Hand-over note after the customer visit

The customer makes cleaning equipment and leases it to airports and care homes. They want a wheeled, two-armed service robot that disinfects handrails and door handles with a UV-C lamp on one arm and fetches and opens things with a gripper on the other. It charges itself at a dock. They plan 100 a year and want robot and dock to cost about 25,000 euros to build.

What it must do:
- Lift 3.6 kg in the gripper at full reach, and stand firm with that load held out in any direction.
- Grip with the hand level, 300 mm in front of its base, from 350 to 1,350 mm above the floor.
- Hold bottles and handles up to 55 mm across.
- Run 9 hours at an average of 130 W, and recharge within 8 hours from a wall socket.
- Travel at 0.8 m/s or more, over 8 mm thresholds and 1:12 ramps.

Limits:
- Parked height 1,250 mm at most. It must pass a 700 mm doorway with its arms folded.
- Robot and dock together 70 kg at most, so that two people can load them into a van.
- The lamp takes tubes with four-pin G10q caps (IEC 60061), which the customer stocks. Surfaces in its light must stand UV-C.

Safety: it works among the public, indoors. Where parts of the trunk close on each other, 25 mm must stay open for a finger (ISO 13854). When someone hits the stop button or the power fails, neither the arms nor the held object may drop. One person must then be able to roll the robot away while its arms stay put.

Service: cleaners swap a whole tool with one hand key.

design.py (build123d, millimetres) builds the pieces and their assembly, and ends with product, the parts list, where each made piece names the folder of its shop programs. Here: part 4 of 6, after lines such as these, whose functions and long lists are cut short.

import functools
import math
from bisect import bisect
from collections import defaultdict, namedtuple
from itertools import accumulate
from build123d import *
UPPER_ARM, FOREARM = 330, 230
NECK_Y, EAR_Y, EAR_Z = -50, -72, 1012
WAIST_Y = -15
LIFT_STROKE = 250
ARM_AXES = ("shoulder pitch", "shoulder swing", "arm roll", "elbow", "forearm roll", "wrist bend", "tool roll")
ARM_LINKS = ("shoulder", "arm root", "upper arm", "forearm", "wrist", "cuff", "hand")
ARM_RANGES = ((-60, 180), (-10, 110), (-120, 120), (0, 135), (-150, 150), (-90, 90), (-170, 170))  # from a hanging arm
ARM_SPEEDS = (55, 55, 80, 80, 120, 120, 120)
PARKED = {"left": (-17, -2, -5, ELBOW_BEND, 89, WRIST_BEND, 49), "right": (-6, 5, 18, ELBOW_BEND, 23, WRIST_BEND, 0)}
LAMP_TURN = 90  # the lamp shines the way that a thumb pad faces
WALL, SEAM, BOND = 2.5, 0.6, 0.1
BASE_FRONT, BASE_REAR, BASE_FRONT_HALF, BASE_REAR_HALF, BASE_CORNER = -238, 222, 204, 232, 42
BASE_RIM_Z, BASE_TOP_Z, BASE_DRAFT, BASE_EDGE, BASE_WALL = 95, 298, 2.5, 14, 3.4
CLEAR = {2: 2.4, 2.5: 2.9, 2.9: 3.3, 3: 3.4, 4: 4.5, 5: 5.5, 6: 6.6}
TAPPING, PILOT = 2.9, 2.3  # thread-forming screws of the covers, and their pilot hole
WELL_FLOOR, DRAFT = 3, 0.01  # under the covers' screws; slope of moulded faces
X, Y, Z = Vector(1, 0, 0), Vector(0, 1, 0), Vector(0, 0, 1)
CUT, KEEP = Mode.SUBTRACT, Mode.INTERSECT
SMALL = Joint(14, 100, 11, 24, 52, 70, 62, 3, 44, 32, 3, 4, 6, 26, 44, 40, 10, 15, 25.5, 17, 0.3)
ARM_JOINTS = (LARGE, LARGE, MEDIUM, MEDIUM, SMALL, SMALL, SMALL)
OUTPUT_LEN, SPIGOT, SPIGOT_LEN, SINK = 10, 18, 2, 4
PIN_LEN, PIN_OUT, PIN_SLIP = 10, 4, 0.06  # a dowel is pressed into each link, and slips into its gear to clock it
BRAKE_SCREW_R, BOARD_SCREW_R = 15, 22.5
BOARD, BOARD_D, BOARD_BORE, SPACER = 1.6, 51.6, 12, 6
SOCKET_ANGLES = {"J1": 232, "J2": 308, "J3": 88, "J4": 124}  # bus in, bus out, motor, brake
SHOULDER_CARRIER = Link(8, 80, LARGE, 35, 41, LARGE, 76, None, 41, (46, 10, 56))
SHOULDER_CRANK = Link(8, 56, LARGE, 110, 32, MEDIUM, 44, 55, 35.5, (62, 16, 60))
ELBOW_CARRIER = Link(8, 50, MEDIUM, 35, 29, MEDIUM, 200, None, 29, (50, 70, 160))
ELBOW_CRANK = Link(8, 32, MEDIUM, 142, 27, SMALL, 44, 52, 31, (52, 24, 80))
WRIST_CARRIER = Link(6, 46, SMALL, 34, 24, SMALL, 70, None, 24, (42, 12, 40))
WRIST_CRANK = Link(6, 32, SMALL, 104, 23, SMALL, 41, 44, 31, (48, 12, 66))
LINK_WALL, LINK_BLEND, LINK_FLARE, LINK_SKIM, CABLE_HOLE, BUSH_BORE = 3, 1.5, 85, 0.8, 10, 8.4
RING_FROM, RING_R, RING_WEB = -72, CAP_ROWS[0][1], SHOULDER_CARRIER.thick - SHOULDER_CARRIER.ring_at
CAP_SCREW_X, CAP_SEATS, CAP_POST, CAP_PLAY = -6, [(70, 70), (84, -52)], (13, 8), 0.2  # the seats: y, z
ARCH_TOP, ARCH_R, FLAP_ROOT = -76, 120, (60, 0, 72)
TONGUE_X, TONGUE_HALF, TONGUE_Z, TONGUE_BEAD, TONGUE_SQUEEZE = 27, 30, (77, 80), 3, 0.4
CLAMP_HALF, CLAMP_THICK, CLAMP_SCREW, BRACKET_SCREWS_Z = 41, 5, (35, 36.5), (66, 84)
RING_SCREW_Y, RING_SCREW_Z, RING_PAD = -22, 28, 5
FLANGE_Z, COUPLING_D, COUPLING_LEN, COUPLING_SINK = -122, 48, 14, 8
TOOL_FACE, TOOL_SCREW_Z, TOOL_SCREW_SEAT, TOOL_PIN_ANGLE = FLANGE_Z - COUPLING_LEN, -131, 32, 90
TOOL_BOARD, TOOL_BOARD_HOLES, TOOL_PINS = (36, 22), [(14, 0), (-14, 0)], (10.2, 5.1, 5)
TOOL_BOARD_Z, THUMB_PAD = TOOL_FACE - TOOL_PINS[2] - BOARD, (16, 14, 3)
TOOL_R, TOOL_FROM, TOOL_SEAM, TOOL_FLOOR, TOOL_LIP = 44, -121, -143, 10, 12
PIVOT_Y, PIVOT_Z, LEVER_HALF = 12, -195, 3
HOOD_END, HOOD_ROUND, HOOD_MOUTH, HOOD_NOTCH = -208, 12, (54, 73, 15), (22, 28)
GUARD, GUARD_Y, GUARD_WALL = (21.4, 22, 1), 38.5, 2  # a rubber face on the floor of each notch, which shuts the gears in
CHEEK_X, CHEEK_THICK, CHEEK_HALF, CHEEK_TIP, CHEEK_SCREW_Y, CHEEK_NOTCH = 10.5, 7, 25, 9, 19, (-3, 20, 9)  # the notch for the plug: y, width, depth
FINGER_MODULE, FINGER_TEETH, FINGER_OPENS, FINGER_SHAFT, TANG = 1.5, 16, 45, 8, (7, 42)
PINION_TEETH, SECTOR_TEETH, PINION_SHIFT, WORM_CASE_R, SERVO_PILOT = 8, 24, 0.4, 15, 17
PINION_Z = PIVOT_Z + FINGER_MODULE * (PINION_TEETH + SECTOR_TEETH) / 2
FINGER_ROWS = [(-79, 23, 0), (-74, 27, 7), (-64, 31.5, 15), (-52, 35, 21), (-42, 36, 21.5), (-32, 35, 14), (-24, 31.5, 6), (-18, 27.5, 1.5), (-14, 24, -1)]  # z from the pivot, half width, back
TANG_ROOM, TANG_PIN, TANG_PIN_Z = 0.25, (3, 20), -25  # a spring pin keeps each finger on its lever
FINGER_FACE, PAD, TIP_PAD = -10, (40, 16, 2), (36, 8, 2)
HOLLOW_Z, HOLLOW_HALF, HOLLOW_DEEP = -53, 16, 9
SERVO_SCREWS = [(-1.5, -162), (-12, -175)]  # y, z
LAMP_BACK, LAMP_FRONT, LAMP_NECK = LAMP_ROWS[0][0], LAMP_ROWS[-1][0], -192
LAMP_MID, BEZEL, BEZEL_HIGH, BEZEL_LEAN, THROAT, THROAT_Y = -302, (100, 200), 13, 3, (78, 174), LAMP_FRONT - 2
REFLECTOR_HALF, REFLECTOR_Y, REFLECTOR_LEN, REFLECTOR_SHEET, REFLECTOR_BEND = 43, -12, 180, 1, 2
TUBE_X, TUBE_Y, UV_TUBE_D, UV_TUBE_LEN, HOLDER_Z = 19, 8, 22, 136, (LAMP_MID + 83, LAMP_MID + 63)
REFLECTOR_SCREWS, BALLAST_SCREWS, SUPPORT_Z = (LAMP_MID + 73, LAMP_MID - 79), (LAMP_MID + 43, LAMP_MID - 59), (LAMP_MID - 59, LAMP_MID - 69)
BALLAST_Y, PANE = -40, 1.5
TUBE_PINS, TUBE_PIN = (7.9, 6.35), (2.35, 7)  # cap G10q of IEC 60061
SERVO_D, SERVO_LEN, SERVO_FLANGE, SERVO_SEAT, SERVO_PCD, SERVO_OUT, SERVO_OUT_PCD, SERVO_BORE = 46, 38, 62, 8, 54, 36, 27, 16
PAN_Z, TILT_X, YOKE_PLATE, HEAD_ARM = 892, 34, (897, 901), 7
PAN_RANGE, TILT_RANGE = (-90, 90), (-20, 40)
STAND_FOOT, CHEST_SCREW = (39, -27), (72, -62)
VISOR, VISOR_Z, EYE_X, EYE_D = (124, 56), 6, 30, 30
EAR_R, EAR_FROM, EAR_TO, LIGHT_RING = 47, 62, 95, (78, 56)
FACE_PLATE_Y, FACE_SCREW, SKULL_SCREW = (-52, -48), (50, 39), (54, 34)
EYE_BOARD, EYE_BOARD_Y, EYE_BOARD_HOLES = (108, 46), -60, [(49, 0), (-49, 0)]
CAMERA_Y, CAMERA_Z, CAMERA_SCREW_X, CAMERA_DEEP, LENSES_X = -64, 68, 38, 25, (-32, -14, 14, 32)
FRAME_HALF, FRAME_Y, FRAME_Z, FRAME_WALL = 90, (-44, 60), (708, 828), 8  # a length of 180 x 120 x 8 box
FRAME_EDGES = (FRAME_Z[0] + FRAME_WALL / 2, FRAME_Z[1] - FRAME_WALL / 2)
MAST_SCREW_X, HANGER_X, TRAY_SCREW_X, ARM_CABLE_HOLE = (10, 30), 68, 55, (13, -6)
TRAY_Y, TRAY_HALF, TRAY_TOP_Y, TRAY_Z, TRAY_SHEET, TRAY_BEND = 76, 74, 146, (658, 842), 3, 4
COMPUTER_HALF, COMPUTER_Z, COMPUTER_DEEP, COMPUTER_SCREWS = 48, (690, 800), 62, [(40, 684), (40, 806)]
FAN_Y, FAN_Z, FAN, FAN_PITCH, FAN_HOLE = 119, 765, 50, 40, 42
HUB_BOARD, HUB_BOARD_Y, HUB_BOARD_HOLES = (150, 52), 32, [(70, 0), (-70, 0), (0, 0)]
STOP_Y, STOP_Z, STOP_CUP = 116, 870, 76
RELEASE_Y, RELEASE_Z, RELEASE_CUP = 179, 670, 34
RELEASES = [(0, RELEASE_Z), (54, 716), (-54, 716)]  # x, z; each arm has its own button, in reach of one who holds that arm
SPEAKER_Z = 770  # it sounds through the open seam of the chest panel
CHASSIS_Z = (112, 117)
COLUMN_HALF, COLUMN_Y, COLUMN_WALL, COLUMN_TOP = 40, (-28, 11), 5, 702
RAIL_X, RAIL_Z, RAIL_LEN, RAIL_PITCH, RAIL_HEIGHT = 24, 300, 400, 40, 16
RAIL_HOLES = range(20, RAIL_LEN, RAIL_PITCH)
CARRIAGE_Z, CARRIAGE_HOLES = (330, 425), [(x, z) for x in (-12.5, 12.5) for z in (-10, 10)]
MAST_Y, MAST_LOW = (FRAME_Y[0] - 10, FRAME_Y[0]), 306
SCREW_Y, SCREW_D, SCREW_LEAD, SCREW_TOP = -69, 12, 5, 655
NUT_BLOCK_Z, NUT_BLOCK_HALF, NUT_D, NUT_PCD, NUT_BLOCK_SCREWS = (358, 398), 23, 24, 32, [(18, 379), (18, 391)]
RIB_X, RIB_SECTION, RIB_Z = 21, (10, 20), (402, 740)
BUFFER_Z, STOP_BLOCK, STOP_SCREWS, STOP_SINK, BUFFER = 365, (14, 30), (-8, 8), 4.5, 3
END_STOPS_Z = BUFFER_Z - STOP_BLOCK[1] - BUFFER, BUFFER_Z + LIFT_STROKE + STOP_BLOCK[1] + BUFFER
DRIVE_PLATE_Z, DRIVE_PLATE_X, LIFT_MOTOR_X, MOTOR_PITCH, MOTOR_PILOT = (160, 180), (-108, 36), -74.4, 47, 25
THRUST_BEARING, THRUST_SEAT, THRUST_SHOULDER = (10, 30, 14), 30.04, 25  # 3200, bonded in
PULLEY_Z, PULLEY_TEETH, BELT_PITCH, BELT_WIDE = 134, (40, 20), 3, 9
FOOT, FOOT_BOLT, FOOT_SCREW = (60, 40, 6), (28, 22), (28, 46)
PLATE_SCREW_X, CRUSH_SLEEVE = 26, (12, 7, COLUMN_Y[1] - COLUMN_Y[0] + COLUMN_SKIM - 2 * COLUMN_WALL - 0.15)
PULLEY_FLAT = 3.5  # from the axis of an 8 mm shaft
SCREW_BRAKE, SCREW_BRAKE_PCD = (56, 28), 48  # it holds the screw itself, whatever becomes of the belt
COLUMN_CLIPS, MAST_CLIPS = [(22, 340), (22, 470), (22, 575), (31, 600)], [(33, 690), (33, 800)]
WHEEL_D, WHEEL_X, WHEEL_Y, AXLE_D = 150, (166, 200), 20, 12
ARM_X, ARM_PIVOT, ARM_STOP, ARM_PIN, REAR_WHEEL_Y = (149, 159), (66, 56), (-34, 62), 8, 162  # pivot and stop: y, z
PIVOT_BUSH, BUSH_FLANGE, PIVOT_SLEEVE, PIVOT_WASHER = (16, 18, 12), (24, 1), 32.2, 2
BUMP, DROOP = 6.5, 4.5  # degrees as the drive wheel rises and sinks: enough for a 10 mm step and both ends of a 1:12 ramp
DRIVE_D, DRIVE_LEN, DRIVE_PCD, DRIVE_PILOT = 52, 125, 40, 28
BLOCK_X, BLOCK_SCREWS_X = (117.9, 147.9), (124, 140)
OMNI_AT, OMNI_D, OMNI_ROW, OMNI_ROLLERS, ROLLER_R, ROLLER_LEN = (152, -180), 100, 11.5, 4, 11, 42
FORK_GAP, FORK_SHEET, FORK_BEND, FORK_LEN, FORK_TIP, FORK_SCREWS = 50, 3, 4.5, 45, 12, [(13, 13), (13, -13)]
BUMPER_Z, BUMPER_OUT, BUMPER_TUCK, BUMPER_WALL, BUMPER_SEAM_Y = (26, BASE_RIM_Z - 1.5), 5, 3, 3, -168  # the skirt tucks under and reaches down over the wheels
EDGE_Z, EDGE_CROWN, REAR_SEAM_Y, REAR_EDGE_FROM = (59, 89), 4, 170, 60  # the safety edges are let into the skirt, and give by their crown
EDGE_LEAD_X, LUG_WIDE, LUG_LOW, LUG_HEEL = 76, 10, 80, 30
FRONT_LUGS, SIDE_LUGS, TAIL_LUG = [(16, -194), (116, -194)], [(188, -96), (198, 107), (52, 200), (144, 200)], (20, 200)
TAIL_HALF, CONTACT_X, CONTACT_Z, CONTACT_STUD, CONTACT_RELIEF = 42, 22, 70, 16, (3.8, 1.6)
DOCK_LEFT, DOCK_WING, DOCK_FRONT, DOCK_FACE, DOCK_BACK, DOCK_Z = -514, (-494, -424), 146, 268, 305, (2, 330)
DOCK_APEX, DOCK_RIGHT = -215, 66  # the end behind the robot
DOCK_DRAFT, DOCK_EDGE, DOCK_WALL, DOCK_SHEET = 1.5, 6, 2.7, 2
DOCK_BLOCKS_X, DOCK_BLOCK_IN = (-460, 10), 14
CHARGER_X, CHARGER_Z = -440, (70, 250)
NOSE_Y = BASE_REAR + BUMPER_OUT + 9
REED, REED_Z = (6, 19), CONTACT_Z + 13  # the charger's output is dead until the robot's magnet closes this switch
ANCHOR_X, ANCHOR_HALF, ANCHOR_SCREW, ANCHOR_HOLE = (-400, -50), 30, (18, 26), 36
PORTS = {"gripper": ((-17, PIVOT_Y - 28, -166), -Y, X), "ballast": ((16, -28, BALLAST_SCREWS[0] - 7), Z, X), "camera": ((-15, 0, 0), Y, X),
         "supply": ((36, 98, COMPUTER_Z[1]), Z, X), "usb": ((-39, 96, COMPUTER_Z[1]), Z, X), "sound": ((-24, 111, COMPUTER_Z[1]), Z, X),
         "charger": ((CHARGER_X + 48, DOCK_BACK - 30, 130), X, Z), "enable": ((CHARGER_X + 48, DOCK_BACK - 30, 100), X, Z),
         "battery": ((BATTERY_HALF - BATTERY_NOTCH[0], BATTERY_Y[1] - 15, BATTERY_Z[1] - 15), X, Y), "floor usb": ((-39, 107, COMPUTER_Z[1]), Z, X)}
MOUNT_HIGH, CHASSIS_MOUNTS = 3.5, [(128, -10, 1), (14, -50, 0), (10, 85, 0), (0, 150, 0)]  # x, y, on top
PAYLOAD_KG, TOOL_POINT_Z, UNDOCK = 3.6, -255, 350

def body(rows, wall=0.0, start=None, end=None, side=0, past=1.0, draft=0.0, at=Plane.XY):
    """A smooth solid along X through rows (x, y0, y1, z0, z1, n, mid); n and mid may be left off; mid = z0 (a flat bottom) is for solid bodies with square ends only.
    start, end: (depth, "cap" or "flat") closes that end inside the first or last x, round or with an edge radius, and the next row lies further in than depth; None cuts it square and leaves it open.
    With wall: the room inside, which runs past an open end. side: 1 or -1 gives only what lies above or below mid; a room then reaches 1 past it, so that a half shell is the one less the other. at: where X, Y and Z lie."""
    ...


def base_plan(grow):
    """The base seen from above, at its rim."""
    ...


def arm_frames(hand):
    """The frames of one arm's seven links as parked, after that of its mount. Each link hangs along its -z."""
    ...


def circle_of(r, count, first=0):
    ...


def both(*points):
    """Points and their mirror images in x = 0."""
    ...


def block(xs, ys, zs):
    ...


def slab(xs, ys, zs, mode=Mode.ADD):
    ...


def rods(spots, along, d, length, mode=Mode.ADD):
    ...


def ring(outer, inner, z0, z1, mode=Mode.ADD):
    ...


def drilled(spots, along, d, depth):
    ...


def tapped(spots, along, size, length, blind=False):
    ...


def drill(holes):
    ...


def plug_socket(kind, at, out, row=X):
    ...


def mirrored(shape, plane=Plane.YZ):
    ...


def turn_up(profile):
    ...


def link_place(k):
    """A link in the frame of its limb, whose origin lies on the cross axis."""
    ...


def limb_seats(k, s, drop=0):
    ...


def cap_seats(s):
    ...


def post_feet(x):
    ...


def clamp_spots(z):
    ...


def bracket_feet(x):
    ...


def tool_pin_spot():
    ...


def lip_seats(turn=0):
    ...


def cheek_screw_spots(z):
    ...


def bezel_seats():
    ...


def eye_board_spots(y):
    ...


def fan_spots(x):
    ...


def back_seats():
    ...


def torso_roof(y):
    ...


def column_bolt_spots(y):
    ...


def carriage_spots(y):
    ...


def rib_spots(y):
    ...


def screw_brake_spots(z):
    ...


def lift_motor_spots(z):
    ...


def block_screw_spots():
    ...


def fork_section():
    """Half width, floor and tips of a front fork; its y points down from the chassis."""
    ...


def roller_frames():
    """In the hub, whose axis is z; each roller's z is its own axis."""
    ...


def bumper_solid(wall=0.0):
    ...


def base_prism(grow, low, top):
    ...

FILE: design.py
@functools.cache
def bumper_crown():
    low, top = EDGE_Z[0] + SEAM / 2, EDGE_Z[1] - SEAM / 2
    with BuildPart(mode=Mode.PRIVATE) as band:
        loft([Pos(Z=z) * base_plan(BUMPER_OUT + out) for z, out in ((low, SEAM), ((low + top) / 2, EDGE_CROWN), (top, SEAM))])
    return band.part


def edge_lead_spot(s, end):
    """Where the lead leaves the back of a safety edge; end is -1 at the front."""
    return Vector(s * EDGE_LEAD_X, (BASE_REAR if end > 0 else BASE_FRONT) + end * BOND, sum(EDGE_Z) / 2)


def make_bumper(field, lugs, edge=None):
    """The length of the black skirt that lies in field, with a channel for the safety edge that lies in edge. Its webs bear on the chassis on both sides of their screws."""
    half, high, (low, top), wide = LUG_WIDE / 2, (LUG_LOW, CHASSIS_Z[0]), EDGE_Z, (-300, 300)
    webs = [block((x - LUG_HEEL, 300), (y - half, y + half), high) if abs(y) < 150 else block((x - half, x + half), (y - math.copysign(LUG_HEEL, y), 2 * y), high) for x, y in lugs]
    backing = [block(wide, wide, (low - BUMPER_WALL, BASE_RIM_Z)) - base_prism(-BUMPER_WALL, 0, BASE_RIM_Z)] if edge else []
    with BuildPart() as skirt:
        add(bumper_solid() & field)
        add(bumper_solid(BUMPER_WALL) - (webs + backing), mode=CUT)
        add([web & base_prism(-BASE_WALL - 3, 0, high[1]) for web in webs])
        rods([(*p, CHASSIS_Z[0]) for p in lugs], -Z, PILOT, 13, CUT)
        if edge:
            add((edge & block(wide, wide, EDGE_Z)) - base_prism(0, low, top), mode=CUT)
            for end in (1, -1):
                rods([edge_lead_spot(1, end)], Y * -end, 6, 4, CUT)
    return skirt.part


def safety_edge(field):
    """A rubber switch strip, as it lies in the skirt. A touch stops the drives."""
    with BuildPart() as strip:
        add(bumper_crown() & field)
        add(base_prism(BOND, *EDGE_Z), mode=CUT)
    return strip.part


def front_field():
    return block((SEAM, 300), (-300, BUMPER_SEAM_Y - SEAM), (0, 200))


def rear_field(start):
    return block((start, 300), (REAR_SEAM_Y + SEAM, 300), (0, 200))


def make_left_front_bumper():
    return make_bumper(front_field(), FRONT_LUGS, front_field())


def make_right_front_bumper():
    return mirrored(make_left_front_bumper())


def make_left_side_bumper():
    field = block((100, 300), (BUMPER_SEAM_Y, REAR_SEAM_Y), (0, 200))
    with BuildPart() as skirt:
        add(make_bumper(field, SIDE_LUGS[:2]))
        add((bumper_crown() & field) - base_prism(BUMPER_OUT - 1, *EDGE_Z))  # a rubbing strake runs on from the safety edges
    return skirt.part


def make_right_side_bumper():
    return mirrored(make_left_side_bumper())


def make_left_rear_bumper():
    return make_bumper(rear_field(TAIL_HALF + SEAM), SIDE_LUGS[2:], rear_field(REAR_EDGE_FROM - SEAM))


def make_right_rear_bumper():
    return mirrored(make_left_rear_bumper())


def make_contact_carrier():
    with BuildPart() as carrier:
        add(make_bumper(block((-TAIL_HALF, TAIL_HALF), (100, 300), (0, 200)), both(TAIL_LUG)))
        rods(both((CONTACT_X, BASE_REAR - 5, CONTACT_Z)), Y, CLEAR[5], 20, CUT)
    return carrier.part


def contact_profile():
    return [(1.9, -CONTACT_STUD), (2.5, 0.6 - CONTACT_STUD), (2.5, 0), (7, 0), (7, 2.2), (6.2, 3)], []


def make_charging_contact():
    with BuildPart() as contact:
        turn_up(contact_profile())
        ring(6, CONTACT_RELIEF[0], -CONTACT_RELIEF[1], 0, CUT)
    return contact.part


# ---------------------------------------------------------------- Dock


@functools.cache
def dock_solid(wall=0.0, past=0.0):
    """The dock's outside, or what lies wall under it."""
    back, deep = DOCK_BACK + 20, DOCK_FACE - DOCK_FRONT
    radius = ((DOCK_APEX - DOCK_WING[1]) ** 2 + deep ** 2) / (2 * deep)
    splay, lean = (DOCK_WING[0] - DOCK_LEFT) / (DOCK_BACK - DOCK_FRONT), math.tan(math.radians(DOCK_DRAFT))
    with BuildPart(mode=Mode.PRIVATE) as dock:
        with BuildSketch():
            Polygon((DOCK_LEFT - 20 * splay + wall, back), (DOCK_WING[0] + wall * (1 - splay), DOCK_FRONT + wall), (DOCK_APEX, DOCK_FRONT + wall),
                    (DOCK_APEX, DOCK_FACE + wall), (DOCK_RIGHT - 3 - wall, DOCK_FACE + wall), (DOCK_RIGHT + 1.5 - wall, back), align=None)
            with Locations((DOCK_APEX, DOCK_FACE - radius)):
                Circle(radius + wall, mode=CUT)
        extrude(amount=DOCK_Z[1] + 10, both=True)
        with BuildSketch(Plane.YZ):
            low, top = DOCK_Z[0] + wall, DOCK_Z[1] - wall
            Polygon((0, low + lean * DOCK_BACK), (back, low - 20 * lean), (back, top + 20 * lean), (0, top - lean * DOCK_BACK), align=None)
        extrude(amount=700, both=True, mode=KEEP)
        fillet([e for e in dock.edges() if e.center().Y < back - 1 and abs(e.center().X - DOCK_APEX) > 1], DOCK_EDGE - wall)
        split(bisect_by=Plane.XZ.offset(-DOCK_BACK - past))
    return dock.part


def dock_shell_holes():
    return drilled([*both((CONTACT_X, DOCK_FACE, CONTACT_Z)), (0, DOCK_FACE, REED_Z)], Y, 14, 5)


def make_dock_shell():
    with BuildPart() as shell:
        add(dock_solid(0, -SEAM / 2))
        add(dock_solid(DOCK_WALL, 1), mode=CUT)
        drill(dock_shell_holes())
    return shell.part


def dock_screw_spots(y):
    return [(x, y, z) for z in (DOCK_Z[0] + DOCK_BLOCK_IN, DOCK_Z[1] - DOCK_BLOCK_IN) for x in DOCK_BLOCKS_X]


def charger_spots(y):
    return [(CHARGER_X, y, CHARGER_Z[0] + 15), (CHARGER_X, y, CHARGER_Z[1] - 15)]


def anchor_spots(y):
    return [(x + u, y, z) for x in ANCHOR_X for u, z in both(ANCHOR_SCREW)]


def anchor_holes():
    return tapped(both((ANCHOR_SCREW[0], 0, ANCHOR_SCREW[1])), Y, 5, FOOT[2]) + drilled([(0, ANCHOR_HOLE, 0)], Z, 9, FOOT[2])


def make_dock_anchor():
    """The installer bolts it to the floor. It also keeps the mains plug and the vents off the wall."""
    with BuildPart() as angle:
        slab((-ANCHOR_HALF, ANCHOR_HALF), (0, FOOT[0]), (0, FOOT[2]))
        slab((-ANCHOR_HALF, ANCHOR_HALF), (0, FOOT[2]), (0, FOOT[1]))
        drill(anchor_holes())
    return angle.part


def dock_back_outline():
    with BuildSketch(mode=Mode.PRIVATE) as plate:
        with Locations(((DOCK_LEFT + DOCK_RIGHT) / 2, DOCK_Z[1] / 2)):
            RectangleRounded(DOCK_RIGHT - DOCK_LEFT, DOCK_Z[1], DOCK_EDGE)
        with Locations([(x, z) for x, _, z in dock_screw_spots(0) + charger_spots(0)]):
            Circle(CLEAR[3] / 2, mode=CUT)
        with Locations([(x, z) for x, _, z in anchor_spots(0)]):
            Circle(CLEAR[5] / 2, mode=CUT)
        with Locations((CHARGER_X, CHARGER_Z[0] + 50)):  # the charger's mains inlet
            RectangleRounded(34, 26, 3, mode=CUT)
        with Locations([(CHARGER_X + 90, z) for z in range(60, 290, 20)]):  # vents
            SlotOverall(60, 5, mode=CUT)
    return plate.sketch


def make_dock_back():
    with BuildPart() as plate:
        extrude(dock_back_outline(), DOCK_SHEET)
    return plate.part


def make_dock_block():
    low, lean = DOCK_WALL + BOND - DOCK_BLOCK_IN, math.tan(math.radians(DOCK_DRAFT))
    with BuildPart() as boss:
        with BuildSketch(Plane.YZ):
            Polygon((-20, low + 20 * lean), (0, low), (0, 6), (-20, 6), align=None)
        extrude(amount=15, both=True)
        rods([(0, 0, 0)], -Y, PILOT, 14, CUT)
    return boss.part


def make_dock_foot():
    under = lambda y: DOCK_Z[0] - BOND + math.tan(math.radians(DOCK_DRAFT)) * (DOCK_BACK - y)
    near, far = DOCK_FRONT + 12, DOCK_FRONT + 42
    with BuildPart() as foot:
        with BuildSketch(Plane.YZ.offset(sum(DOCK_WING) / 2)):
            Polygon((near, 0), (far, 0), (far, under(far)), (near, under(near)), align=None)
        extrude(amount=20, both=True)
    return foot.part


def charger_holes():
    return tapped(charger_spots(DOCK_BACK), -Y, 3, 8)


def make_charger():
    with BuildPart() as case:
        slab((CHARGER_X - 48, CHARGER_X + 48), (DOCK_BACK - 55, DOCK_BACK), CHARGER_Z)
        fillet(case.edges().filter_by(Axis.Y), 8)
        slab((CHARGER_X - 12, CHARGER_X + 12), (DOCK_BACK - 16, DOCK_BACK), (CHARGER_Z[0] + 42, CHARGER_Z[0] + 58), CUT)
        drill(charger_holes())
        plug_socket("XT30", *PORTS["charger"])
        plug_socket("JST PH 2", *PORTS["enable"])
    return case.part


def make_dock_nose():
    z = CONTACT_Z
    with BuildPart() as nose:
        slab((-52, 52), (NOSE_Y, DOCK_FACE - BOND), (z - 30, z + 30))
        fillet(nose.edges().filter_by(Axis.Y), 10)
        slab((-44, 44), (NOSE_Y + 8, DOCK_FACE), (z - 22, z + 22), CUT)
        rods(both((CONTACT_X, NOSE_Y, z)), Y, 10 + 2 * BOND, 8, CUT)
        rods([(0, NOSE_Y + 1.5, REED_Z)], Y, REED[0] + 2 * BOND, 8, CUT)
    return nose.part


def make_dock_contact():
    with BuildPart() as bar:  # bar and sprung plunger are drawn as one, pressed in
        slab((-14, 14), (-6, 0), (-6, 6))
        rods([(0, 0, 0)], Y, 10, 20)
    return bar.part


def make_tie_mount():
    with BuildPart() as mount:
        slab((-4, 4), (-5, 5), (0, 1))
        slab((-1.5, 1.5), (-4, 4), (0, MOUNT_HIGH))
        slab((-2, 2), (-2.6, 2.6), (1, MOUNT_HIGH - 1), CUT)
    return mount.part


# ---------------------------------------------------------------- Putting it together
PLACES, BODIES = defaultdict(list), defaultdict(list)
JOINS, JOINTS, COUPLES, DRIVES, STOPS, LIMBS, FOLLOWERS, TOOLS, WHEELS = ([] for _ in range(9))
MODULES, MOUNTS = {}, {}
Module = namedtuple("Module", "size frame housing board stator brake guide")


def facing(at, out=Z, x_dir=None):
    return Plane(at, x_dir=x_dir, z_dir=out).location


def point(frame, *at):
    return (frame * Pos(*at)).position


def heading(frame, way):
    return point(frame, way) - frame.position


class Bench:
    """A sub-assembly: it places copies in its frame, and notes their bodies, their joins and the order in which they go in."""

    def __init__(self, body, frame=Location()):
        self.body, self.frame, self.steps = body, frame, []

    def on(self, body, frame=Location()):
        self.body, self.frame = body, frame

    def place(self, name, at=Location(), body=None):
        PLACES[name].append(self.frame * at)
        BODIES[body or self.body].append(copy := f"{name}-{len(PLACES[name])}")
        return copy

    def step(self, copies, *moves, **how):
        if len(moves) == 1:
            how = {"from": heading(self.frame, moves[0]).normalized(), "travel": moves[0].length, **how}
        elif moves:
            how = {"path": [heading(self.frame, move) for move in moves], **how}
        self.steps.append({"put": copies, **how})
        return copies

    def put(self, name, *moves, at=Location(), body=None, **joins):
        copy, = self.step([self.place(name, at, body)], *moves)
        JOINS.extend([copy, other, kind] for kind, other in joins.items())
        return copy

    def several(self, name, move, places):
        return self.step([self.place(name, at) for at in places], move)

    def unit(self, move, at, *parts):
        return self.step([self.place(name, at, body) for name, body in parts], move)

    def screws(self, name, spots, out):
        return self.several(name, out * (float(name.split("x")[-1]) + 2), [facing(at, out) for at in spots])

    def mount(self, key, on, at, out, across):
        MOUNTS[key] = self.put("Tie mount", out * 8, at=facing(at, out, across), glue=on), PLACES["Tie mount"][-1]

    def take(self, group, bench, *moves):
        self.steps.append({"group": group, "steps": bench.steps})
        self.step(["@" + group], *moves)


def hinge(name, on, moves, at, axis, span=None, **more):
    JOINTS.append({"name": name, "type": "hinge", "on": on, "moves": moves, "at": at, "axis": axis, **({"range": span} if span else {}), **more})


def joint_module(hand, n, frame, turned):
    """Axis n of an arm: its housing stands in frame and its output in turned."""
    j, name, fixed, moving = ARM_JOINTS[n], f"{hand} {ARM_AXES[n]}", f"{hand} {ARM_LINKS[n - 1]}" if n else "torso", f"{hand} {ARM_LINKS[n]}"
    b, fast, front = Bench(fixed, frame), name + " rotor", Z * -j.back
    housing = b.put(f"Motor housing {j.gear}")
    outer, inner = b.unit(front, Pos(Z=j.floor), ("Rotor bearing outer ring", fixed), ("Rotor bearing inner ring", fast))
    brake, _ = b.unit(front, Pos(Z=j.brake), (f"Brake {j.gear}", fixed), (f"Brake disc {j.gear}", fast))
    b.screws("Cap screw M2x10", [(*p, j.back) for p in circle_of(BRAKE_SCREW_R, 2, 90)], Z)
    stator = b.put(f"Stator {j.gear}", front, glue=housing)
    shaft = b.put(f"Rotor shaft {j.gear}", front, body=fast, glue=inner)
    rotor = b.put(f"Rotor {j.gear}", front, body=fast, glue=shaft)
    b.put("Motor encoder ring", Z * 10, at=Pos(Z=j.back), body=fast, glue=shaft)
    _, output, cam = b.step([b.place(f"Gear housing {j.gear}"), b.place(f"Gear output {j.gear}", frame.inverse() * turned, moving),
                             b.place(f"Wave generator {j.gear}", body=fast)], Z * -j.gear_len)
    JOINS.append([shaft, cam, "glue"])
    b.screws("Cap screw M3x6", [(*p, j.nose + SINK) for p in j.keepers], -Z)
    tube = b.put(f"Cable tube {j.gear}", Z * j.board, body=moving, glue=output)
    b.put(f"Tube liner {j.gear}", Z * (j.tube_len + 2), at=Pos(Z=-SPIGOT_LEN), body=moving, press=tube)
    b.put("Output encoder ring", Z * 10, at=Pos(Z=j.back), body=moving, glue=tube)
    board = b.put("Joint board", Z * 10, at=Pos(Z=j.board))
    b.screws("Cap screw M2x6", [(*p, j.board + BOARD) for p in circle_of(BOARD_SCREW_R, 2)], Z)
    guide = b.put("Tube guide", Z * 10, at=Pos(Z=j.board + BOARD) * Rot(0, 0, SOCKET_ANGLES["J2"] + 180), glue=board)
    hinge(fast, fixed, fast, frame.position, arm_axis(hand, n))
    COUPLES.append({"follows": fast, "drive": name, "ratio": -j.ratio, "between": [cam, output], "unit": True})
    DRIVES.append({"joint": name, "by": [stator, rotor], "rated": j.rated, "peak": j.peak, "speed": ARM_SPEEDS[n], "brake": True})
    MODULES[hand, n] = Module(j, frame, housing, board, stator, brake, guide)
    return name, b


def arm_axis(hand, n):
    s = 1 if hand == "left" else -1
    return heading(arm_frames(hand)[n + 1], (X * -s, -Y, Z * -s, -X, Z * -s, -X, Z * -s)[n])


def arm_hinge(hand, n, **more):
    span = [end - PARKED[hand][n] for end in ARM_RANGES[n]]
    hinge(f"{hand} {ARM_AXES[n]}", f"{hand} {ARM_LINKS[n - 1]}" if n else "torso", f"{hand} {ARM_LINKS[n]}", arm_frames(hand)[n + 1].position, arm_axis(hand, n), span, **more)


def fit_roll_module(b, hand, n, frame, turned, wall):
    j = ARM_JOINTS[n]
    b.on(b.body, frame)
    b.take(*joint_module(hand, n, frame, turned), Z * -(j.board + 5))
    b.screws(f"Cap screw M{j.screw}x{wall + 6}", [(*p, j.nose + SINK) for p in j.mounts], -Z)


def fit_cross_module(b, hand, n, limb, k):
    j, frame = k.ring, limb * facing((k.hub_at + 1, 0, 0), -X, Y)
    b.on(b.body, frame)
    b.take(*joint_module(hand, n, frame, limb_frames(hand)[n + 1] * facing((k.hub_at + 1, 0, 0), -X, Z)), Z * 80)
    b.screws(f"Cap screw M{j.screw}x{k.thick + 10}", [(*p, j.seat) for p in j.mounts], Z)


def pinned_link(b, name, k):
    """A link takes its dowel on the press, before anything else is fitted. The dowel is m6 in H7, both drawn nominal"""
    link, place, (face, out) = b.put(name, at=link_place(k)), link_place(k), (k.thick, Z) if k.cable_at else (0, -Z)
    seat = Vector(k.hub_at + k.hub.pin[0], 0, face) - out * (PIN_LEN - PIN_OUT)
    b.put(f"Dowel {k.hub.out_screw}x{PIN_LEN}", heading(place, out) * PIN_LEN, at=place * facing(seat, out), press=link)
    return link


def carrier_with_mount(body, frame, name, k, key):
    b, place = Bench(body, frame), link_place(k)
    at, out = ((k.thick + LINK_SKIM, 0, k.ring_at - 100), X) if k is ELBOW_CARRIER else ((k.hub_at + k.hub_r - 8, 0, k.thick), Z)
    b.mount(key, pinned_link(b, name, k), point(place, at), heading(place, out), Y)
    return b


def bolt_hub(b, body, limb, k):
    """A carrier is bolted from inside its angle, a crank from outside."""
    b.on(body, limb * link_place(k))
    z, out = (0, -Z) if k.cable_at else (k.thick, Z)
    b.screws(f"Cap screw M{k.hub.out_screw}x{2 * k.thick}", [(k.hub_at + x, y, z) for x, y in k.hub.bolts], out)


@functools.cache
def limb_frames(hand):
    """The frames of an arm's metal links, each on its cross axis."""
    f, outward = arm_frames(hand), Rot(0, 0, 0 if hand == "left" else 180)
    return [f[0], f[1] * facing((0, 0, 0), -X, Y), f[2] * Rot(0, 0, 90), f[3] * Pos(Z=-UPPER_ARM) * outward, *(frame * outward for frame in f[4:7]), f[7]]


def crank_with_module(hand, n, name, k):
    """A crank with the roll module that it carries."""
    g, pin_at = limb_frames(hand), Rot(0, 0, TOOL_PIN_ANGLE if k is WRIST_CRANK else 180)
    b, frame = Bench(f"{hand} {ARM_LINKS[n - 1]}", g[n]), g[n] * Pos(Z=-k.hub_at - k.ring.seat)
    crank = pinned_link(b, name, k)
    b.put(f"Cable bush {k.thick}", X * 16, at=link_place(k) * Pos(X=k.hub_at - k.cable_at), snap=crank)
    fit_roll_module(b, hand, n, frame * Rot(0, 0, 0 if k is SHOULDER_CRANK else 90), Location(frame.position, g[n + 1].orientation) * pin_at, k.thick)
    return b


def cover_screws(b, k, s, drop=0, turn=Location()):
    b.screws("Cap screw M3x8", [point(turn, p.X, 0, p.Z) + Y * (p.Y + WELL_FLOOR * s) for p in limb_seats(k, s, drop)], Y * s)


def tool_base(b, name):
    base, board, top = b.put(name), Bench(b.body, b.frame), TOOL_BOARD_Z + BOARD
    board.put("Tool contact pins", Z * 10, at=Pos(Z=top), solder=board.put("Tool board", at=Pos(Z=TOOL_BOARD_Z)))
    b.take(f"{b.body} board", board, Z * 25)
    b.screws("Tapping screw 2.9x9.5", [(*p, top) for p in TOOL_BOARD_HOLES], Z)
    return base


def gripper(b):
    hand, frame = b.body, b.frame
    base, works, levers = tool_base(b, "Gripper base"), Bench(hand, frame), []
    pivots = {name: Pos(0, s * PIVOT_Y, PIVOT_Z) * Rot(0, 0, 90 - 90 * s) for s, name in ((1, "driven finger"), (-1, "geared finger"))}
    cheek = works.put("Servo cheek", at=Pos(X=-CHEEK_X))
    for s in (1, -1):
        works.put("Finger pin", X * 25, at=facing((-CHEEK_X, s * PIVOT_Y, PIVOT_Z), X), press=cheek)
    servo, shaft = works.step([works.place("Gripper servo"), works.place("Gripper servo shaft", Pos(0, PIVOT_Y, PINION_Z), "grip pinion")], X * -30)
    works.screws("Cap screw M3x12", [(CHEEK_THICK - CHEEK_X, *p) for p in SERVO_SCREWS], X)
    for name, pivot in pivots.items():
        levers.append(works.put(f"{name.capitalize()} lever", X * 20, at=pivot * facing((-LEVER_HALF, 0, 0), X, Y), body=name))
    b.take("finger drive", works, Z * -20)
    b.put("Outer cheek", X * (CHEEK_THICK + 1), Z * -60, at=Pos(X=CHEEK_X - CHEEK_THICK))
    b.screws("Cap screw M3x12", cheek_screw_spots(TOOL_FACE - SINK), Z)
    cover = Bench(hand, frame)
    hood = cover.put("Gripper hood")
    for s in (1, -1):
        cover.put("Notch guard", Y * (15 * s), at=facing((0, s * GUARD_Y, HOOD_END + HOOD_NOTCH[1] - GUARD[1] / 2 - SEAM / 2), Y * s, X), glue=hood)
    b.take("gripper hood", cover, Z * -105)
    for name, pivot in pivots.items():
        f = Bench(name, frame * pivot)
        finger = f.put("Finger")
        for up in (1, -1):
            out = Vector(0, -HOLLOW_HALF, -up * HOLLOW_DEEP)
            f.put("Finger pad", Y * -15, at=facing((0, FINGER_FACE + HOLLOW_DEEP / 2, HOLLOW_Z + up * HOLLOW_HALF / 2), out, X), glue=finger)
        f.put("Fingertip pad", Y * -10, at=facing((0, FINGER_FACE, FINGER_ROWS[0][0] + TIP_PAD[1] / 2 + 1), -Y, X), glue=finger)
        b.on(name, f.frame)
        b.take(name, f, Z * -40)
        b.put("Spring pin", X * 45, at=facing((-TANG_PIN[1] / 2, 0, TANG_PIN_Z), X), press=finger)
        hinge("grip" if name == "driven finger" else name, hand, name, f.frame.position, heading(f.frame, X), (0, FINGER_OPENS))
    b.on(hand, frame)
    hinge("grip pinion", hand, "grip pinion", point(frame, 0, PIVOT_Y, PINION_Z), heading(frame, X))
    COUPLES.append({"follows": "grip pinion", "drive": "grip", "ratio": -SECTOR_TEETH / PINION_TEETH, "between": [shaft, levers[0]]})
    COUPLES.append({"follows": "geared finger", "drive": "grip", "ratio": 1, "between": levers[::-1]})
    DRIVES.append({"joint": "grip", "by": [servo, shaft], "rated": 7, "peak": 10, "speed": 45})  # 65 N on each finger
    TOOLS.append({"on": base, "at": point(frame, 0, 0, TOOL_POINT_Z), "payload_kg": PAYLOAD_KG})


def lamp(b):
    frame = b.frame
    tool_base(b, "Lamp base")
    b.on(b.body, frame * Rot(0, 0, -LAMP_TURN))
    box, floor = b.put("Lamp box", Z * -20), REFLECTOR_Y + REFLECTOR_SHEET
    b.put("Lamp ballast", Y * 95)
    b.screws("Tapping screw 2.9x9.5", [(0, BALLAST_Y + 2, z) for z in BALLAST_SCREWS], Y)
    b.put("Reflector", Y * 70)
    holder = b.put("Lamp holder", Y * 70)
    b.screws("Tapping screw 2.9x16", [(0, floor + 5, REFLECTOR_SCREWS[0])], Y)
    for at in both((TUBE_X, TUBE_Y, HOLDER_Z[1] + 8)):
        b.put("UV tube", Z * -(9 + TUBE_PIN[1]), Y * 60, at=Pos(at), press=holder)  # its pins plug into the holder's spring contacts
    b.put("Tube support", Z * -7, Y * 70)
    b.screws("Tapping screw 2.9x16", [(0, floor + 5, REFLECTOR_SCREWS[1])], Y)
    front = Bench(b.body, b.frame)
    front.put("Lamp pane", Y * -10, glue=front.put("Lamp bezel"))
    b.take("lamp front", front, Y * 70)
    b.screws("Tapping screw 2.9x13", [Vector(p) - Y * WELL_FLOOR for p in bezel_seats()], -Y)
    TOOLS.append({"on": box, "at": point(b.frame, 0, LAMP_FRONT, LAMP_MID), "payload_kg": 0})  # the lamp lifts nothing; with a gripper this arm is rated as the left one
    b.on(b.body, frame)


def cuff(hand):
    b, g = crank_with_module(hand, 6, "Wrist crank", WRIST_CRANK), limb_frames(hand)
    b.on(f"{hand} cuff", g[6])
    shell = b.put("Cuff", Z * -50)
    for s in (1, -1):
        cover_screws(b, WRIST_CRANK, s)
    b.on(f"{hand} hand", g[7])
    flange = Bench(b.body, b.frame)
    coupling = flange.put("Tool coupling")
    flange.put("Coupling dowel", Z * -20, at=Pos(tool_pin_spot() - Z * PIN_OUT), press=coupling)
    b.take(f"{hand} coupling", flange, Z * -10)
    b.screws("Cap screw M3x12", [(*p, TOOL_FACE + COUPLING_SINK) for p in SMALL.bolts], -Z)
    b.put("Tool contact pads", Z * -10, glue=coupling)
    return b, shell

def forearm(hand):
    b, g = crank_with_module(hand, 4, "Elbow crank", ELBOW_CRANK), limb_frames(hand)
    w = carrier_with_mount(f"{hand} wrist", g[5], "Wrist carrier", WRIST_CARRIER, (hand, 5))
    collar = w.put("Wrist collar", Z * 35)
    for s in (1, -1):
        cover_screws(w, WRIST_CARRIER, s)
    b.take(w.body, w, Z * -50)
    bolt_hub(b, w.body, g[5], WRIST_CARRIER)
    fit_cross_module(b, hand, 5, g[5], WRIST_CARRIER)
    end, shell = cuff(hand)
    b.on(b.body, g[6])
    b.take(f"{hand} cuff", end, X * (PIN_OUT + SPIGOT_LEN + 1), Z * -80)
    bolt_hub(b, f"{hand} cuff", g[6], WRIST_CRANK)
    return b, (collar, shell)


def pull_on_sleeve(b, hand, n, name, frame):
    """A sleeve goes with the link below its joint, over which its longer limb lies."""
    b.on(f"{hand} {ARM_LINKS[n]}", frame)
    sleeve, = b.step([b.place(name)], in_place="threaded")
    arm_hinge(hand, n, flexes=sleeve)  # the gear's bearing is the hinge, and the sleeve only folds with it
    return sleeve


def arm(hand):
    """From the shoulder crank to the tool."""
    b, f, g = crank_with_module(hand, 2, "Shoulder crank", SHOULDER_CRANK), arm_frames(hand), limb_frames(hand)
    b.on(f"{hand} upper arm", g[3])
    b.take(f"{hand} elbow carrier", carrier_with_mount(b.body, g[3], "Elbow carrier", ELBOW_CARRIER, (hand, 3)), Z * -20)
    bolt_hub(b, b.body, g[3], ELBOW_CARRIER)
    fit_cross_module(b, hand, 3, g[3], ELBOW_CARRIER)
    lower, rims = forearm(hand)
    b.on(b.body, g[4])
    b.take(f"{hand} forearm", lower, X * (PIN_OUT + SPIGOT_LEN + 1), Z * -80)
    bolt_hub(b, f"{hand} forearm", g[4], ELBOW_CRANK)
    sleeve = pull_on_sleeve(b, hand, 3, "Elbow sleeve", f[3] * Pos(Z=-UPPER_ARM))
    for n, k, drop in ((3, ELBOW_CARRIER, UPPER_ARM), (4, ELBOW_CRANK, 0)):
        b.on(f"{hand} {ARM_LINKS[n - 1]}", f[n])
        for s, side in ((1, "back"), (-1, "front")):
            cover = b.put(f"{b.body.capitalize()} {side}", Y * (s * 55))
            cover_screws(b, k, s, drop, Rot(0, 0, 0 if hand == "left" else 180))
            if side == "back":
                JOINS.append([cover, sleeve, "glue"])  # sleeves are held by contact adhesive, which peels for service
    sleeve = pull_on_sleeve(b, hand, 5, "Wrist sleeve", f[5])
    JOINS.extend([sleeve, rim, "glue"] for rim in rims)
    b.on(f"{hand} arm root", g[2])
    b.put("Shoulder boot", Y * -30)
    cover_screws(b, SHOULDER_CRANK, -1)
    b.on(f"{hand} hand", f[7])
    tool, (fit, base) = Bench(b.body, f[7]), (gripper, "Gripper base-1") if hand == "left" else (lamp, "Lamp base-1")
    fit(tool)
    for at, out in lip_seats():
        tool.screws("Tapping screw 2.9x9.5", [Vector(at) + out * 1.8], out)
    b.take(f"{hand} tool", tool, Z * -20)
    for out in (X, -X):
        b.screws("Cap screw M4x16", [out * TOOL_SCREW_SEAT + Z * TOOL_SCREW_Z], out)
        b.put("Thumb pad", out * 10, at=facing(out * (TOOL_R - 2) + Z * TOOL_SCREW_Z, out, Y), press=base)
    return b


def shoulder(b, hand):
    f, g, k, link = arm_frames(hand), limb_frames(hand), SHOULDER_CARRIER, f"{hand} shoulder"
    for n in (0, 1, 2, 4, 6):
        arm_hinge(hand, n)
    b.on(link, g[1])
    b.take(f"{link} carrier", carrier_with_mount(link, g[1], "Shoulder carrier", k, (hand, 1)), Z * -20)
    bolt_hub(b, link, g[1], k)
    b.on(link, f[1])
    hoop = Bench(link, f[1])
    hoop.put("Shoulder ring")
    hoop.several("Cap post", X * 10, [Pos(p) * Rot(180 * (p[1] < 0), 0, 0) for p in post_feet(0)])
    hoop.put("Flap bracket", X * 10)
    hoop.screws("Tapping screw 2.9x13", post_feet(RING_WEB) + bracket_feet(RING_WEB), -X)
    b.take(link, hoop, X * 130)
    b.screws("Cap screw M3x12", [(RING_WEB + RING_PAD, RING_SCREW_Y, s * RING_SCREW_Z) for s in (1, -1)], X)
    fit_cross_module(b, hand, 1, g[1], k)
    b.on(link, f[1])
    b.take(f"{hand} arm", arm(hand), Y * (PIN_OUT + 1), X * 400)
    bolt_hub(b, f"{hand} arm root", g[2], SHOULDER_CRANK)
    b.on(link, f[1])
    flap = b.put("Shoulder flap", X * 70)
    b.put("Flap clamp", Vector(-16, 0, 14))
    b.screws("Tapping screw 2.9x16", clamp_spots(TONGUE_Z[1] + CLAMP_THICK), Z)
    for s, name in ((-1, "Shoulder cap B"), (1, "Shoulder cap A")):
        b.on(link, f[1] * Pos(Y=s * CAP_PLAY))
        b.put(name, Y * (s * 115))
        b.screws("Tapping screw 2.9x13", [Vector(p) + Y * (WELL_FLOOR * s) for p in cap_seats(s)], Y * s)
    LIMBS.append({"name": f"{hand} flap", "of": flap, "box": [(0, -60, -130), (90, 60, FLAP_ROOT[2])], "at": point(f[1], FLAP_ROOT), "axis": heading(f[1], -Y), "range": (0, 130)})
    FOLLOWERS.append({"joint": f"{hand} flap", "between": [f"{hand} flap", *(f"{hand.capitalize()} upper arm {side}-1" for side in ("front", "back")), flap.replace("flap", "boot")], "toward": -1})


def head(b):
    neck = Bench("neck")
    yoke = neck.put("Neck yoke")
    neck.put("Neck collar", Z * -50, glue=yoke)
    b.on("neck")
    b.take("neck", neck, Z * 20)
    b.screws("Cap screw M3x16", [(u, NECK_Y + v, YOKE_PLATE[1]) for u, v in circle_of(SERVO_OUT_PCD / 2, 4, 45)], Z)
    neck_servo(b, "head tilt", "head", facing((TILT_X, EAR_Y, EAR_Z), -X, Y), TILT_RANGE)
    b.on("head", Pos(0, EAR_Y, EAR_Z))
    h, face = Bench("head", b.frame), Bench("head", b.frame)
    frame = h.put("Head frame")
    h.put("Eye board", Y * -20, at=facing((0, EYE_BOARD_Y, VISOR_Z), -Y, X))
    h.screws("Tapping screw 2.9x9.5", eye_board_spots(EYE_BOARD_Y - BOARD), -Y)
    camera = h.put("Head camera", Y * -20, at=Pos(0, CAMERA_Y, CAMERA_Z))
    h.screws("Cap screw M3x20", both((CAMERA_SCREW_X, FACE_PLATE_Y[1], CAMERA_Z)), Y)
    h.put("Camera baffle", Y * -10, glue=camera)
    shell = face.put("Face shell")
    face.put("Forehead window", Y * -50, glue=shell)
    face.put("Eye diffuser", Y * 100, glue=face.put("Visor", Y * -50, glue=shell))
    h.take("face", face, Y * -90)
    h.screws("Tapping screw 2.9x13", both((FACE_SCREW[0], FACE_PLATE_Y[1], FACE_SCREW[1])), Y)
    b.take("head", h, Y * -120)
    b.screws("Cap screw M3x14", [(TILT_X + HEAD_ARM, *p) for p in circle_of(SERVO_OUT_PCD / 2, 4, 45)], X)
    b.put("Skull shell", Y * 16, Y * 90 + Z * 60)
    b.screws("Tapping screw 2.9x13", both((SKULL_SCREW[0], SKULL_SCREW[1] + WELL_FLOOR, 0)), Y)
    for s, side in ((1, "left"), (-1, "right")):
        ear = Bench("head", b.frame * facing((0, 0, 0), X * s, Z * -s))
        disc = ear.put("Ear disc", glue=frame)
        ear.put("Ear LED ring", Z * 15, at=Pos(Z=EAR_TO - 8), glue=disc)
        ear.put("Ear light ring", Z * 15, at=Pos(Z=EAR_TO - 5), glue=disc)
        b.take(f"{side} ear", ear, X * (30 * s))


def neck_servo(b, name, moves, frame, span):
    b.on(b.body, frame)
    parts = b.unit(Z * -45, Location(), ("Neck servo", b.body), ("Neck servo horn", moves))
    b.screws("Tapping screw 2.9x13", [(*p, 4) for p in circle_of(SERVO_PCD / 2, 4, 45)], -Z)
    hinge(name, b.body, moves, frame.position, heading(frame, -Z), span)
    DRIVES.append({"joint": name, "by": parts, "rated": 2, "peak": 4, "speed": 90})


def board_on_spacers(b, name, x, y, z, holes, screw):
    b.several("Board spacer", Z * 10, [Pos(x + u, y + v, z) for u, v in holes])
    b.put(name, Z * 20, at=Pos(x, y, z + SPACER))
    b.screws(screw, [(x + u, y + v, z + SPACER + BOARD) for u, v in holes], Z)


def torso(b):
    b.on("torso")
    waist, t, tray, back = Bench("torso", Pos(Y=WAIST_Y)), Bench("torso"), Bench("torso"), TRAY_Y + TRAY_SHEET
    sleeve = waist.put("Waist sleeve")
    waist.put("Waist skirt", Z * -70, glue=sleeve)
    waist.put("Waist cuff", Z * -20, glue=sleeve)
    for side in ("Left", "Right"):
        waist.put(f"{side} waist hanger", Z * 30, glue=sleeve)
    b.take("waist", waist, Z * 440)
    t.put("Shoulder frame")
    for hand in PARKED:
        output = facing((-SHOULDER_CARRIER.ring_at, 0, 0), -X, -Y)
        fit_roll_module(t, hand, 0, *(frame * output for frame in arm_frames(hand)[:2]), FRAME_WALL)
    t.on("torso")
    board_on_spacers(t, "Hub board", 0, HUB_BOARD_Y, FRAME_Z[1], HUB_BOARD_HOLES, "Cap screw M3x16")
    b.take("shoulders", t, Z * 130)
    b.screws("Cap screw M4x20", both(*[(x, MAST_Y[0], z) for x in MAST_SCREW_X for z in FRAME_EDGES]), -Y)
    b.screws("Cap screw M4x12", both((HANGER_X, FRAME_Y[0] - 4, FRAME_EDGES[0])), -Y)
    b.put("Speaker", Y * -30, at=facing((0, MAST_Y[0], SPEAKER_Z), -Y, X))
    b.screws("Cap screw M3x10", both((31, MAST_Y[0] - 3, SPEAKER_Z)), -Y)
    tray.put("Computer tray")
    tray.put("Computer", Y * 80)
    tray.screws("Cap screw M3x6", both(*[(x, back + 3, z) for x, z in COMPUTER_SCREWS]), Y)
    for s in (1, -1):
        tray.put("Fan", X * (20 * s), at=facing((s * TRAY_HALF, FAN_Y, FAN_Z), X * s, Y))
        tray.screws("Cap screw M3x16", fan_spots(s * (TRAY_HALF + 10)), X * s)
    b.several("Tray spacer", Y * 20, [facing(p, Y) for p in both(*[(TRAY_SCREW_X, FRAME_Y[1], z) for z in FRAME_EDGES])])
    b.take("computer", tray, Y * 40)
    b.screws("Cap screw M4x30", both(*[(TRAY_SCREW_X, back, z) for z in FRAME_EDGES]), Y)
    b.put("Neck stand", Z * 20)
    b.screws("Cap screw M4x12", both((*STAND_FOOT, FRAME_Z[1] + 6)), Z)
    neck_servo(b, "head pan", "neck", facing((0, NECK_Y, PAN_Z), -Z, Y), PAN_RANGE)
    b.on("torso")
    chest, rear = Bench("torso"), Bench("torso")
    shell = chest.put("Chest shell")
    chest.put("Chest panel", Y * -60, glue=shell)
    for side in ("Left", "Right"):
        chest.put(f"{side} chest lug", Y * 20, glue=shell)
    b.take("chest", chest, Y * -130)
    b.screws("Tapping screw 2.9x13", both((*CHEST_SCREW, torso_roof(CHEST_SCREW[1] + 3))), Z)
    housing = rear.put("Back housing")
    for x, z in RELEASES:
        rear.put("Release cup", Y * 25, at=Pos(x, 0, z), glue=housing)
        rear.put("Release button", Y * 35, at=facing((x, RELEASE_Y, z), Y, X))
        rear.put("Button nut", Y * -25, at=facing((x, RELEASE_Y - 7, z), Y, X))
    rear.put("Stop cup", Z * 40, glue=housing)
    rear.put("Stop button", Z * 60, at=Pos(0, STOP_Y, STOP_Z))
    rear.put("Button nut", Z * -25, at=Pos(0, STOP_Y, STOP_Z - 7))
    b.take("back", rear, Y * 160)
    for seats, name in zip(back_seats(), ("Cap screw M3x8", "Tapping screw 2.9x13")):
        b.screws(name, [Vector(p) + Y * WELL_FLOOR for p in seats], Y)


def clip_frames():
    """Those on the column, and those on the mast; the left and the right one in turn."""
    return ([facing((x, COLUMN_Y[1], z), Y, X * (x if z == COLUMN_CLIPS[-1][1] else -x)) for x, z in both(*COLUMN_CLIPS)],
            [facing((x, MAST_Y[0], z), -Y, X * x) for x, z in both(*MAST_CLIPS)])


def fit_clips(b, frames):
    out = heading(frames[0], Z)
    b.several("Cable clip", out * 10, frames)
    b.screws("Cap screw M4x8", [point(frame, 0, 0, 2) for frame in frames], out)


def fit_stop_block(b, y, z, out):
    stop = b.put("Stop block", out * 10, at=facing((0, y, z), Z, Z.cross(out)))
    b.screws("Cap screw M4x16", [Vector(0, y, z + rise) + out * (STOP_BLOCK[0] - STOP_SINK) for rise in STOP_SCREWS], out)
    return stop


def lift():
    b, m, (front, back), top = Bench("base"), Bench("torso"), COLUMN_Y, DRIVE_PLATE_Z[1]
    b.put("Lift column")
    b.several("Crush sleeve", Z * -65, [facing(p, -Y) for p in column_bolt_spots(back - COLUMN_WALL)])
    b.several("Rail", Y * -20, [Pos(p) for p in both((RAIL_X, front, RAIL_Z))])
    b.screws("Cap screw M3x10", both(*[(RAIL_X, front - 5.5, RAIL_Z + z) for z in RAIL_HOLES]), -Y)
    b.step([b.place("Carriage", Pos(p), "torso") for z in CARRIAGE_Z for p in both((RAIL_X, front, z))], Z * RAIL_LEN)
    ends = [b.put("Buffer", Z * (10 * s), at=facing((0, (front + MAST_Y[1]) / 2, z + s * STOP_BLOCK[1] / 2), Z * s, X), glue=fit_stop_block(b, front, z, -Y))
            for z, s in zip(END_STOPS_Z, (1, -1))]
    fit_clips(b, clip_frames()[0])
    m.put("Mast")
    striker = fit_stop_block(m, MAST_Y[1], BUFFER_Z, Y)
    m.several("Mast rib", Y * -10, [Pos(p) for p in both((RIB_X, MAST_Y[0]))])
    m.screws("Cap screw M4x25", rib_spots(MAST_Y[0] - RIB_SECTION[1]), -Y)
    m.put("Nut block", Y * -20)
    m.screws("Cap screw M4x20", both(*[(x, MAST_Y[1], z) for x, z in NUT_BLOCK_SCREWS]), Y)
    fit_clips(m, clip_frames()[1])
    b.on("torso")
    b.take("mast", m, Y * -30)
    screw, nut = b.step([b.place("Ball screw", Pos(Y=SCREW_Y), "lift screw"), b.place("Ball nut", Pos(0, SCREW_Y, NUT_BLOCK_Z[0]))], Z * -320)
    b.screws("Cap screw M4x20", both((NUT_PCD / 2, SCREW_Y, NUT_BLOCK_Z[0] - 10)), -Z)
    b.screws("Carriage screw M3x14", carriage_spots(MAST_Y[0]), -Y)
    b.on("base")
    d = Bench("base")
    plate = d.put("Lift drive plate")
    outer, _ = d.unit(Z * 20, Pos(0, SCREW_Y, top - THRUST_BEARING[2]), ("Screw bearing outer ring", "base"), ("Screw bearing inner ring", "lift screw"))
    JOINS.append([outer, plate, "glue"])
    motor = d.step([d.place("Lift motor", Pos(LIFT_MOTOR_X, SCREW_Y, top)), d.place("Lift motor shaft", Pos(LIFT_MOTOR_X, SCREW_Y), "lift motor")], Z * 50)
    d.screws("Cap screw M4x35", lift_motor_spots(top + 6), Z)
    for name, drop in (("Motor washer", 0), ("Lock nut M4", 1.6)):
        d.several(name, Z * -12, [facing(p, -Z) for p in lift_motor_spots(DRIVE_PLATE_Z[0] - drop)])
    d.step([d.place("Screw brake"), d.place("Screw brake disc", Pos(0, SCREW_Y, top), "lift screw")], Z * 20)
    d.screws("Cap screw M3x35", screw_brake_spots(top + SCREW_BRAKE[1]), Z)
    b.take("lift drive", d, Z * -80, Y * -80)
    b.screws("Cap screw M6x55", both((PLATE_SCREW_X, back, sum(DRIVE_PLATE_Z) / 2)), Y)
    b.put("Screw lock nut", Z * -35, at=Pos(0, SCREW_Y, top - THRUST_BEARING[2] - 5), body="lift screw")
    pulleys = []
    for name, x, shaft in (("Motor pulley", LIFT_MOTOR_X, "lift motor"), ("Screw pulley", 0, "lift screw")):
        pulleys.append(b.put(name, Z * -25, at=Pos(x, SCREW_Y, PULLEY_Z), body=shaft))
        b.put("Set screw", Y * -8, at=facing((x, SCREW_Y - PULLEY_FLAT - 5, PULLEY_Z + 4), -Y), body=shaft)
        hinge(shaft, "base", shaft, (x, SCREW_Y, top), Z)
    belt, = b.step([b.place("Lift belt", Pos(0, SCREW_Y, PULLEY_Z + 9.5))], in_place="wound")
    for y, s in ((back, 1), (front, -1)):
        b.put("Column foot", Z * -40, at=facing((0, y, CHASSIS_Z[1]), Z, X * s))
    b.screws("Cap screw M6x60", both((FOOT_BOLT[0], back + FOOT[2], CHASSIS_Z[1] + FOOT_BOLT[1])), Y)
    b.several("Lock nut M6", Y * -9, [facing(p, -Y) for p in both((FOOT_BOLT[0], front - FOOT[2], CHASSIS_Z[1] + FOOT_BOLT[1]))])
    JOINTS.append({"name": "lift", "type": "slide", "on": "base", "moves": "torso", "at": (0, front, BUFFER_Z), "axis": Z, "range": (0, LIFT_STROKE)})
    STOPS.extend({"joint": "lift", "at": at, "between": [striker, end]} for at, end in zip((0, LIFT_STROKE), ends))
    COUPLES.append({"follows": "lift screw", "drive": "lift", "ratio": -360 / SCREW_LEAD, "between": [screw, nut], "unit": True})
    COUPLES.append({"follows": "lift motor", "drive": "lift screw", "between": pulleys, "belt": belt})
    DRIVES.append({"joint": "lift", "by": motor, "rated": 680, "peak": 2000, "speed": 60, "brake": True})
    return b


def omni_wheel(b, name, at, out):
    """It turns on a sleeve, which a screw clamps."""
    b.on(b.body, facing(at, out, -Z))
    hinge(wheel := f"{name} wheel", b.body, wheel, at, X)
    rollers = []
    for n, frame in enumerate(roller_frames(), 1):
        rollers.append(b.place("Omni wheel roller", frame, roller := f"{name} roller {n}"))
        hinge(roller, wheel, roller, (b.frame * frame).position, heading(b.frame * frame, Z))
    b.step([b.place("Omni wheel sleeve", Pos(Z=-FORK_GAP / 2)), b.place("Omni wheel hub", body=wheel), *rollers], X * 40)
    WHEELS.append([wheel, *rollers])


def wheel_unit(b, s, side):
    out, axle, mid, swing, turning = X * s, WHEEL_D / 2, s * sum(ARM_X) / 2, f"{side} swing arm", f"{side} wheel"
    pivot, on_pivot = Bench("base"), lambda x, way: facing((s * x, *ARM_PIVOT), way)
    bearing = pivot.put("Pivot block", at=facing((0, ARM_PIVOT[0], 0), Z, out))
    for x, way in zip(BLOCK_X, (-out, out)):
        pivot.put("Pivot bush", way * 15, at=on_pivot(x, way), press=bearing)
    pivot.put("Pivot sleeve", out * 35, at=on_pivot(ARM_X[0], -out), body=swing)
    b.take(f"{side} pivot", pivot, Z * -20)
    b.put("Stop post", Z * -20, at=facing((0, ARM_STOP[0], 0), Z, out))
    b.screws("Cap screw M5x16", [(x, y, CHASSIS_Z[1]) for x, y in block_screw_spots() if x * s > 0], Z)
    u, stub = Bench(swing), Vector(s * ARM_X[1], REAR_WHEEL_Y, OMNI_D / 2)
    lever = u.put("Swing arm", at=facing((min(s * x for x in ARM_X), 0, 0), X, Y))
    drive = u.unit(out * -45, facing((s * ARM_X[0], WHEEL_Y, axle), out, Y), ("Wheel drive", swing), ("Wheel drive shaft", turning))
    u.screws("Cap screw M5x20", [(s * ARM_X[1], WHEEL_Y + y, axle + z) for y, z in circle_of(DRIVE_PCD / 2, 4, 45)], out)
    u.put("Pivot washer", out * 10, at=facing(stub, out))
    omni_wheel(u, f"{side} rear", stub + out * (PIVOT_WASHER + FORK_GAP / 2), out)
    u.screws("Cap screw M8x65", [(0, 0, FORK_GAP / 2)], Z)
    b.take(swing, u, Z * -100)
    b.put("Pivot washer", out * -10, at=on_pivot(ARM_X[0] - PIVOT_SLEEVE, -out), body=swing)
    b.put("Cap screw M8x45", out * -47, at=on_pivot(ARM_X[0] - PIVOT_SLEEVE - PIVOT_WASHER, -out), body=swing)
    stop = b.put("Shoulder screw", out * 25, at=facing((s * BLOCK_X[1], *ARM_STOP), out))
    b.on(turning, facing((s * WHEEL_X[0], WHEEL_Y, axle), out, Y))
    hub = WHEEL_X[1] - WHEEL_X[0] - 10
    WHEELS.append([turning, b.put("Wheel", Z * 30)])
    b.put("Wheel washer", Z * 15, at=Pos(Z=hub))
    b.screws("Cap screw M6x12", [(0, 0, hub + 1.6)], Z)
    b.on("base")
    hinge(swing, "base", swing, (mid, *ARM_PIVOT), -X, (-DROOP, BUMP))
    hinge(turning, swing, turning, (mid, WHEEL_Y, axle), X)
    STOPS.extend({"joint": swing, "at": at, "between": [lever, stop]} for at in (-DROOP, BUMP))
    DRIVES.append({"joint": turning, "by": drive, "rated": 6.8, "peak": 12, "speed": 730, "brake": True})


def front_wheel(b, s, side):
    x, y = s * OMNI_AT[0], OMNI_AT[1]
    b.put("Front fork", Z * -20, at=facing((x, y, CHASSIS_Z[0]), Y, X))
    b.screws("Cap screw M5x8", [(x + u, y + v, CHASSIS_Z[0] - FORK_SHEET) for u, v in both(*FORK_SCREWS)], -Z)
    omni_wheel(b, f"{side} front", (x, y, OMNI_D / 2), X * s)
    b.screws("Cap screw M8x70", [(0, 0, fork_section()[0])], Z)
    b.put("Lock nut M8", Z * -17, at=facing((0, 0, -fork_section()[0]), -Z))
    b.on("base")
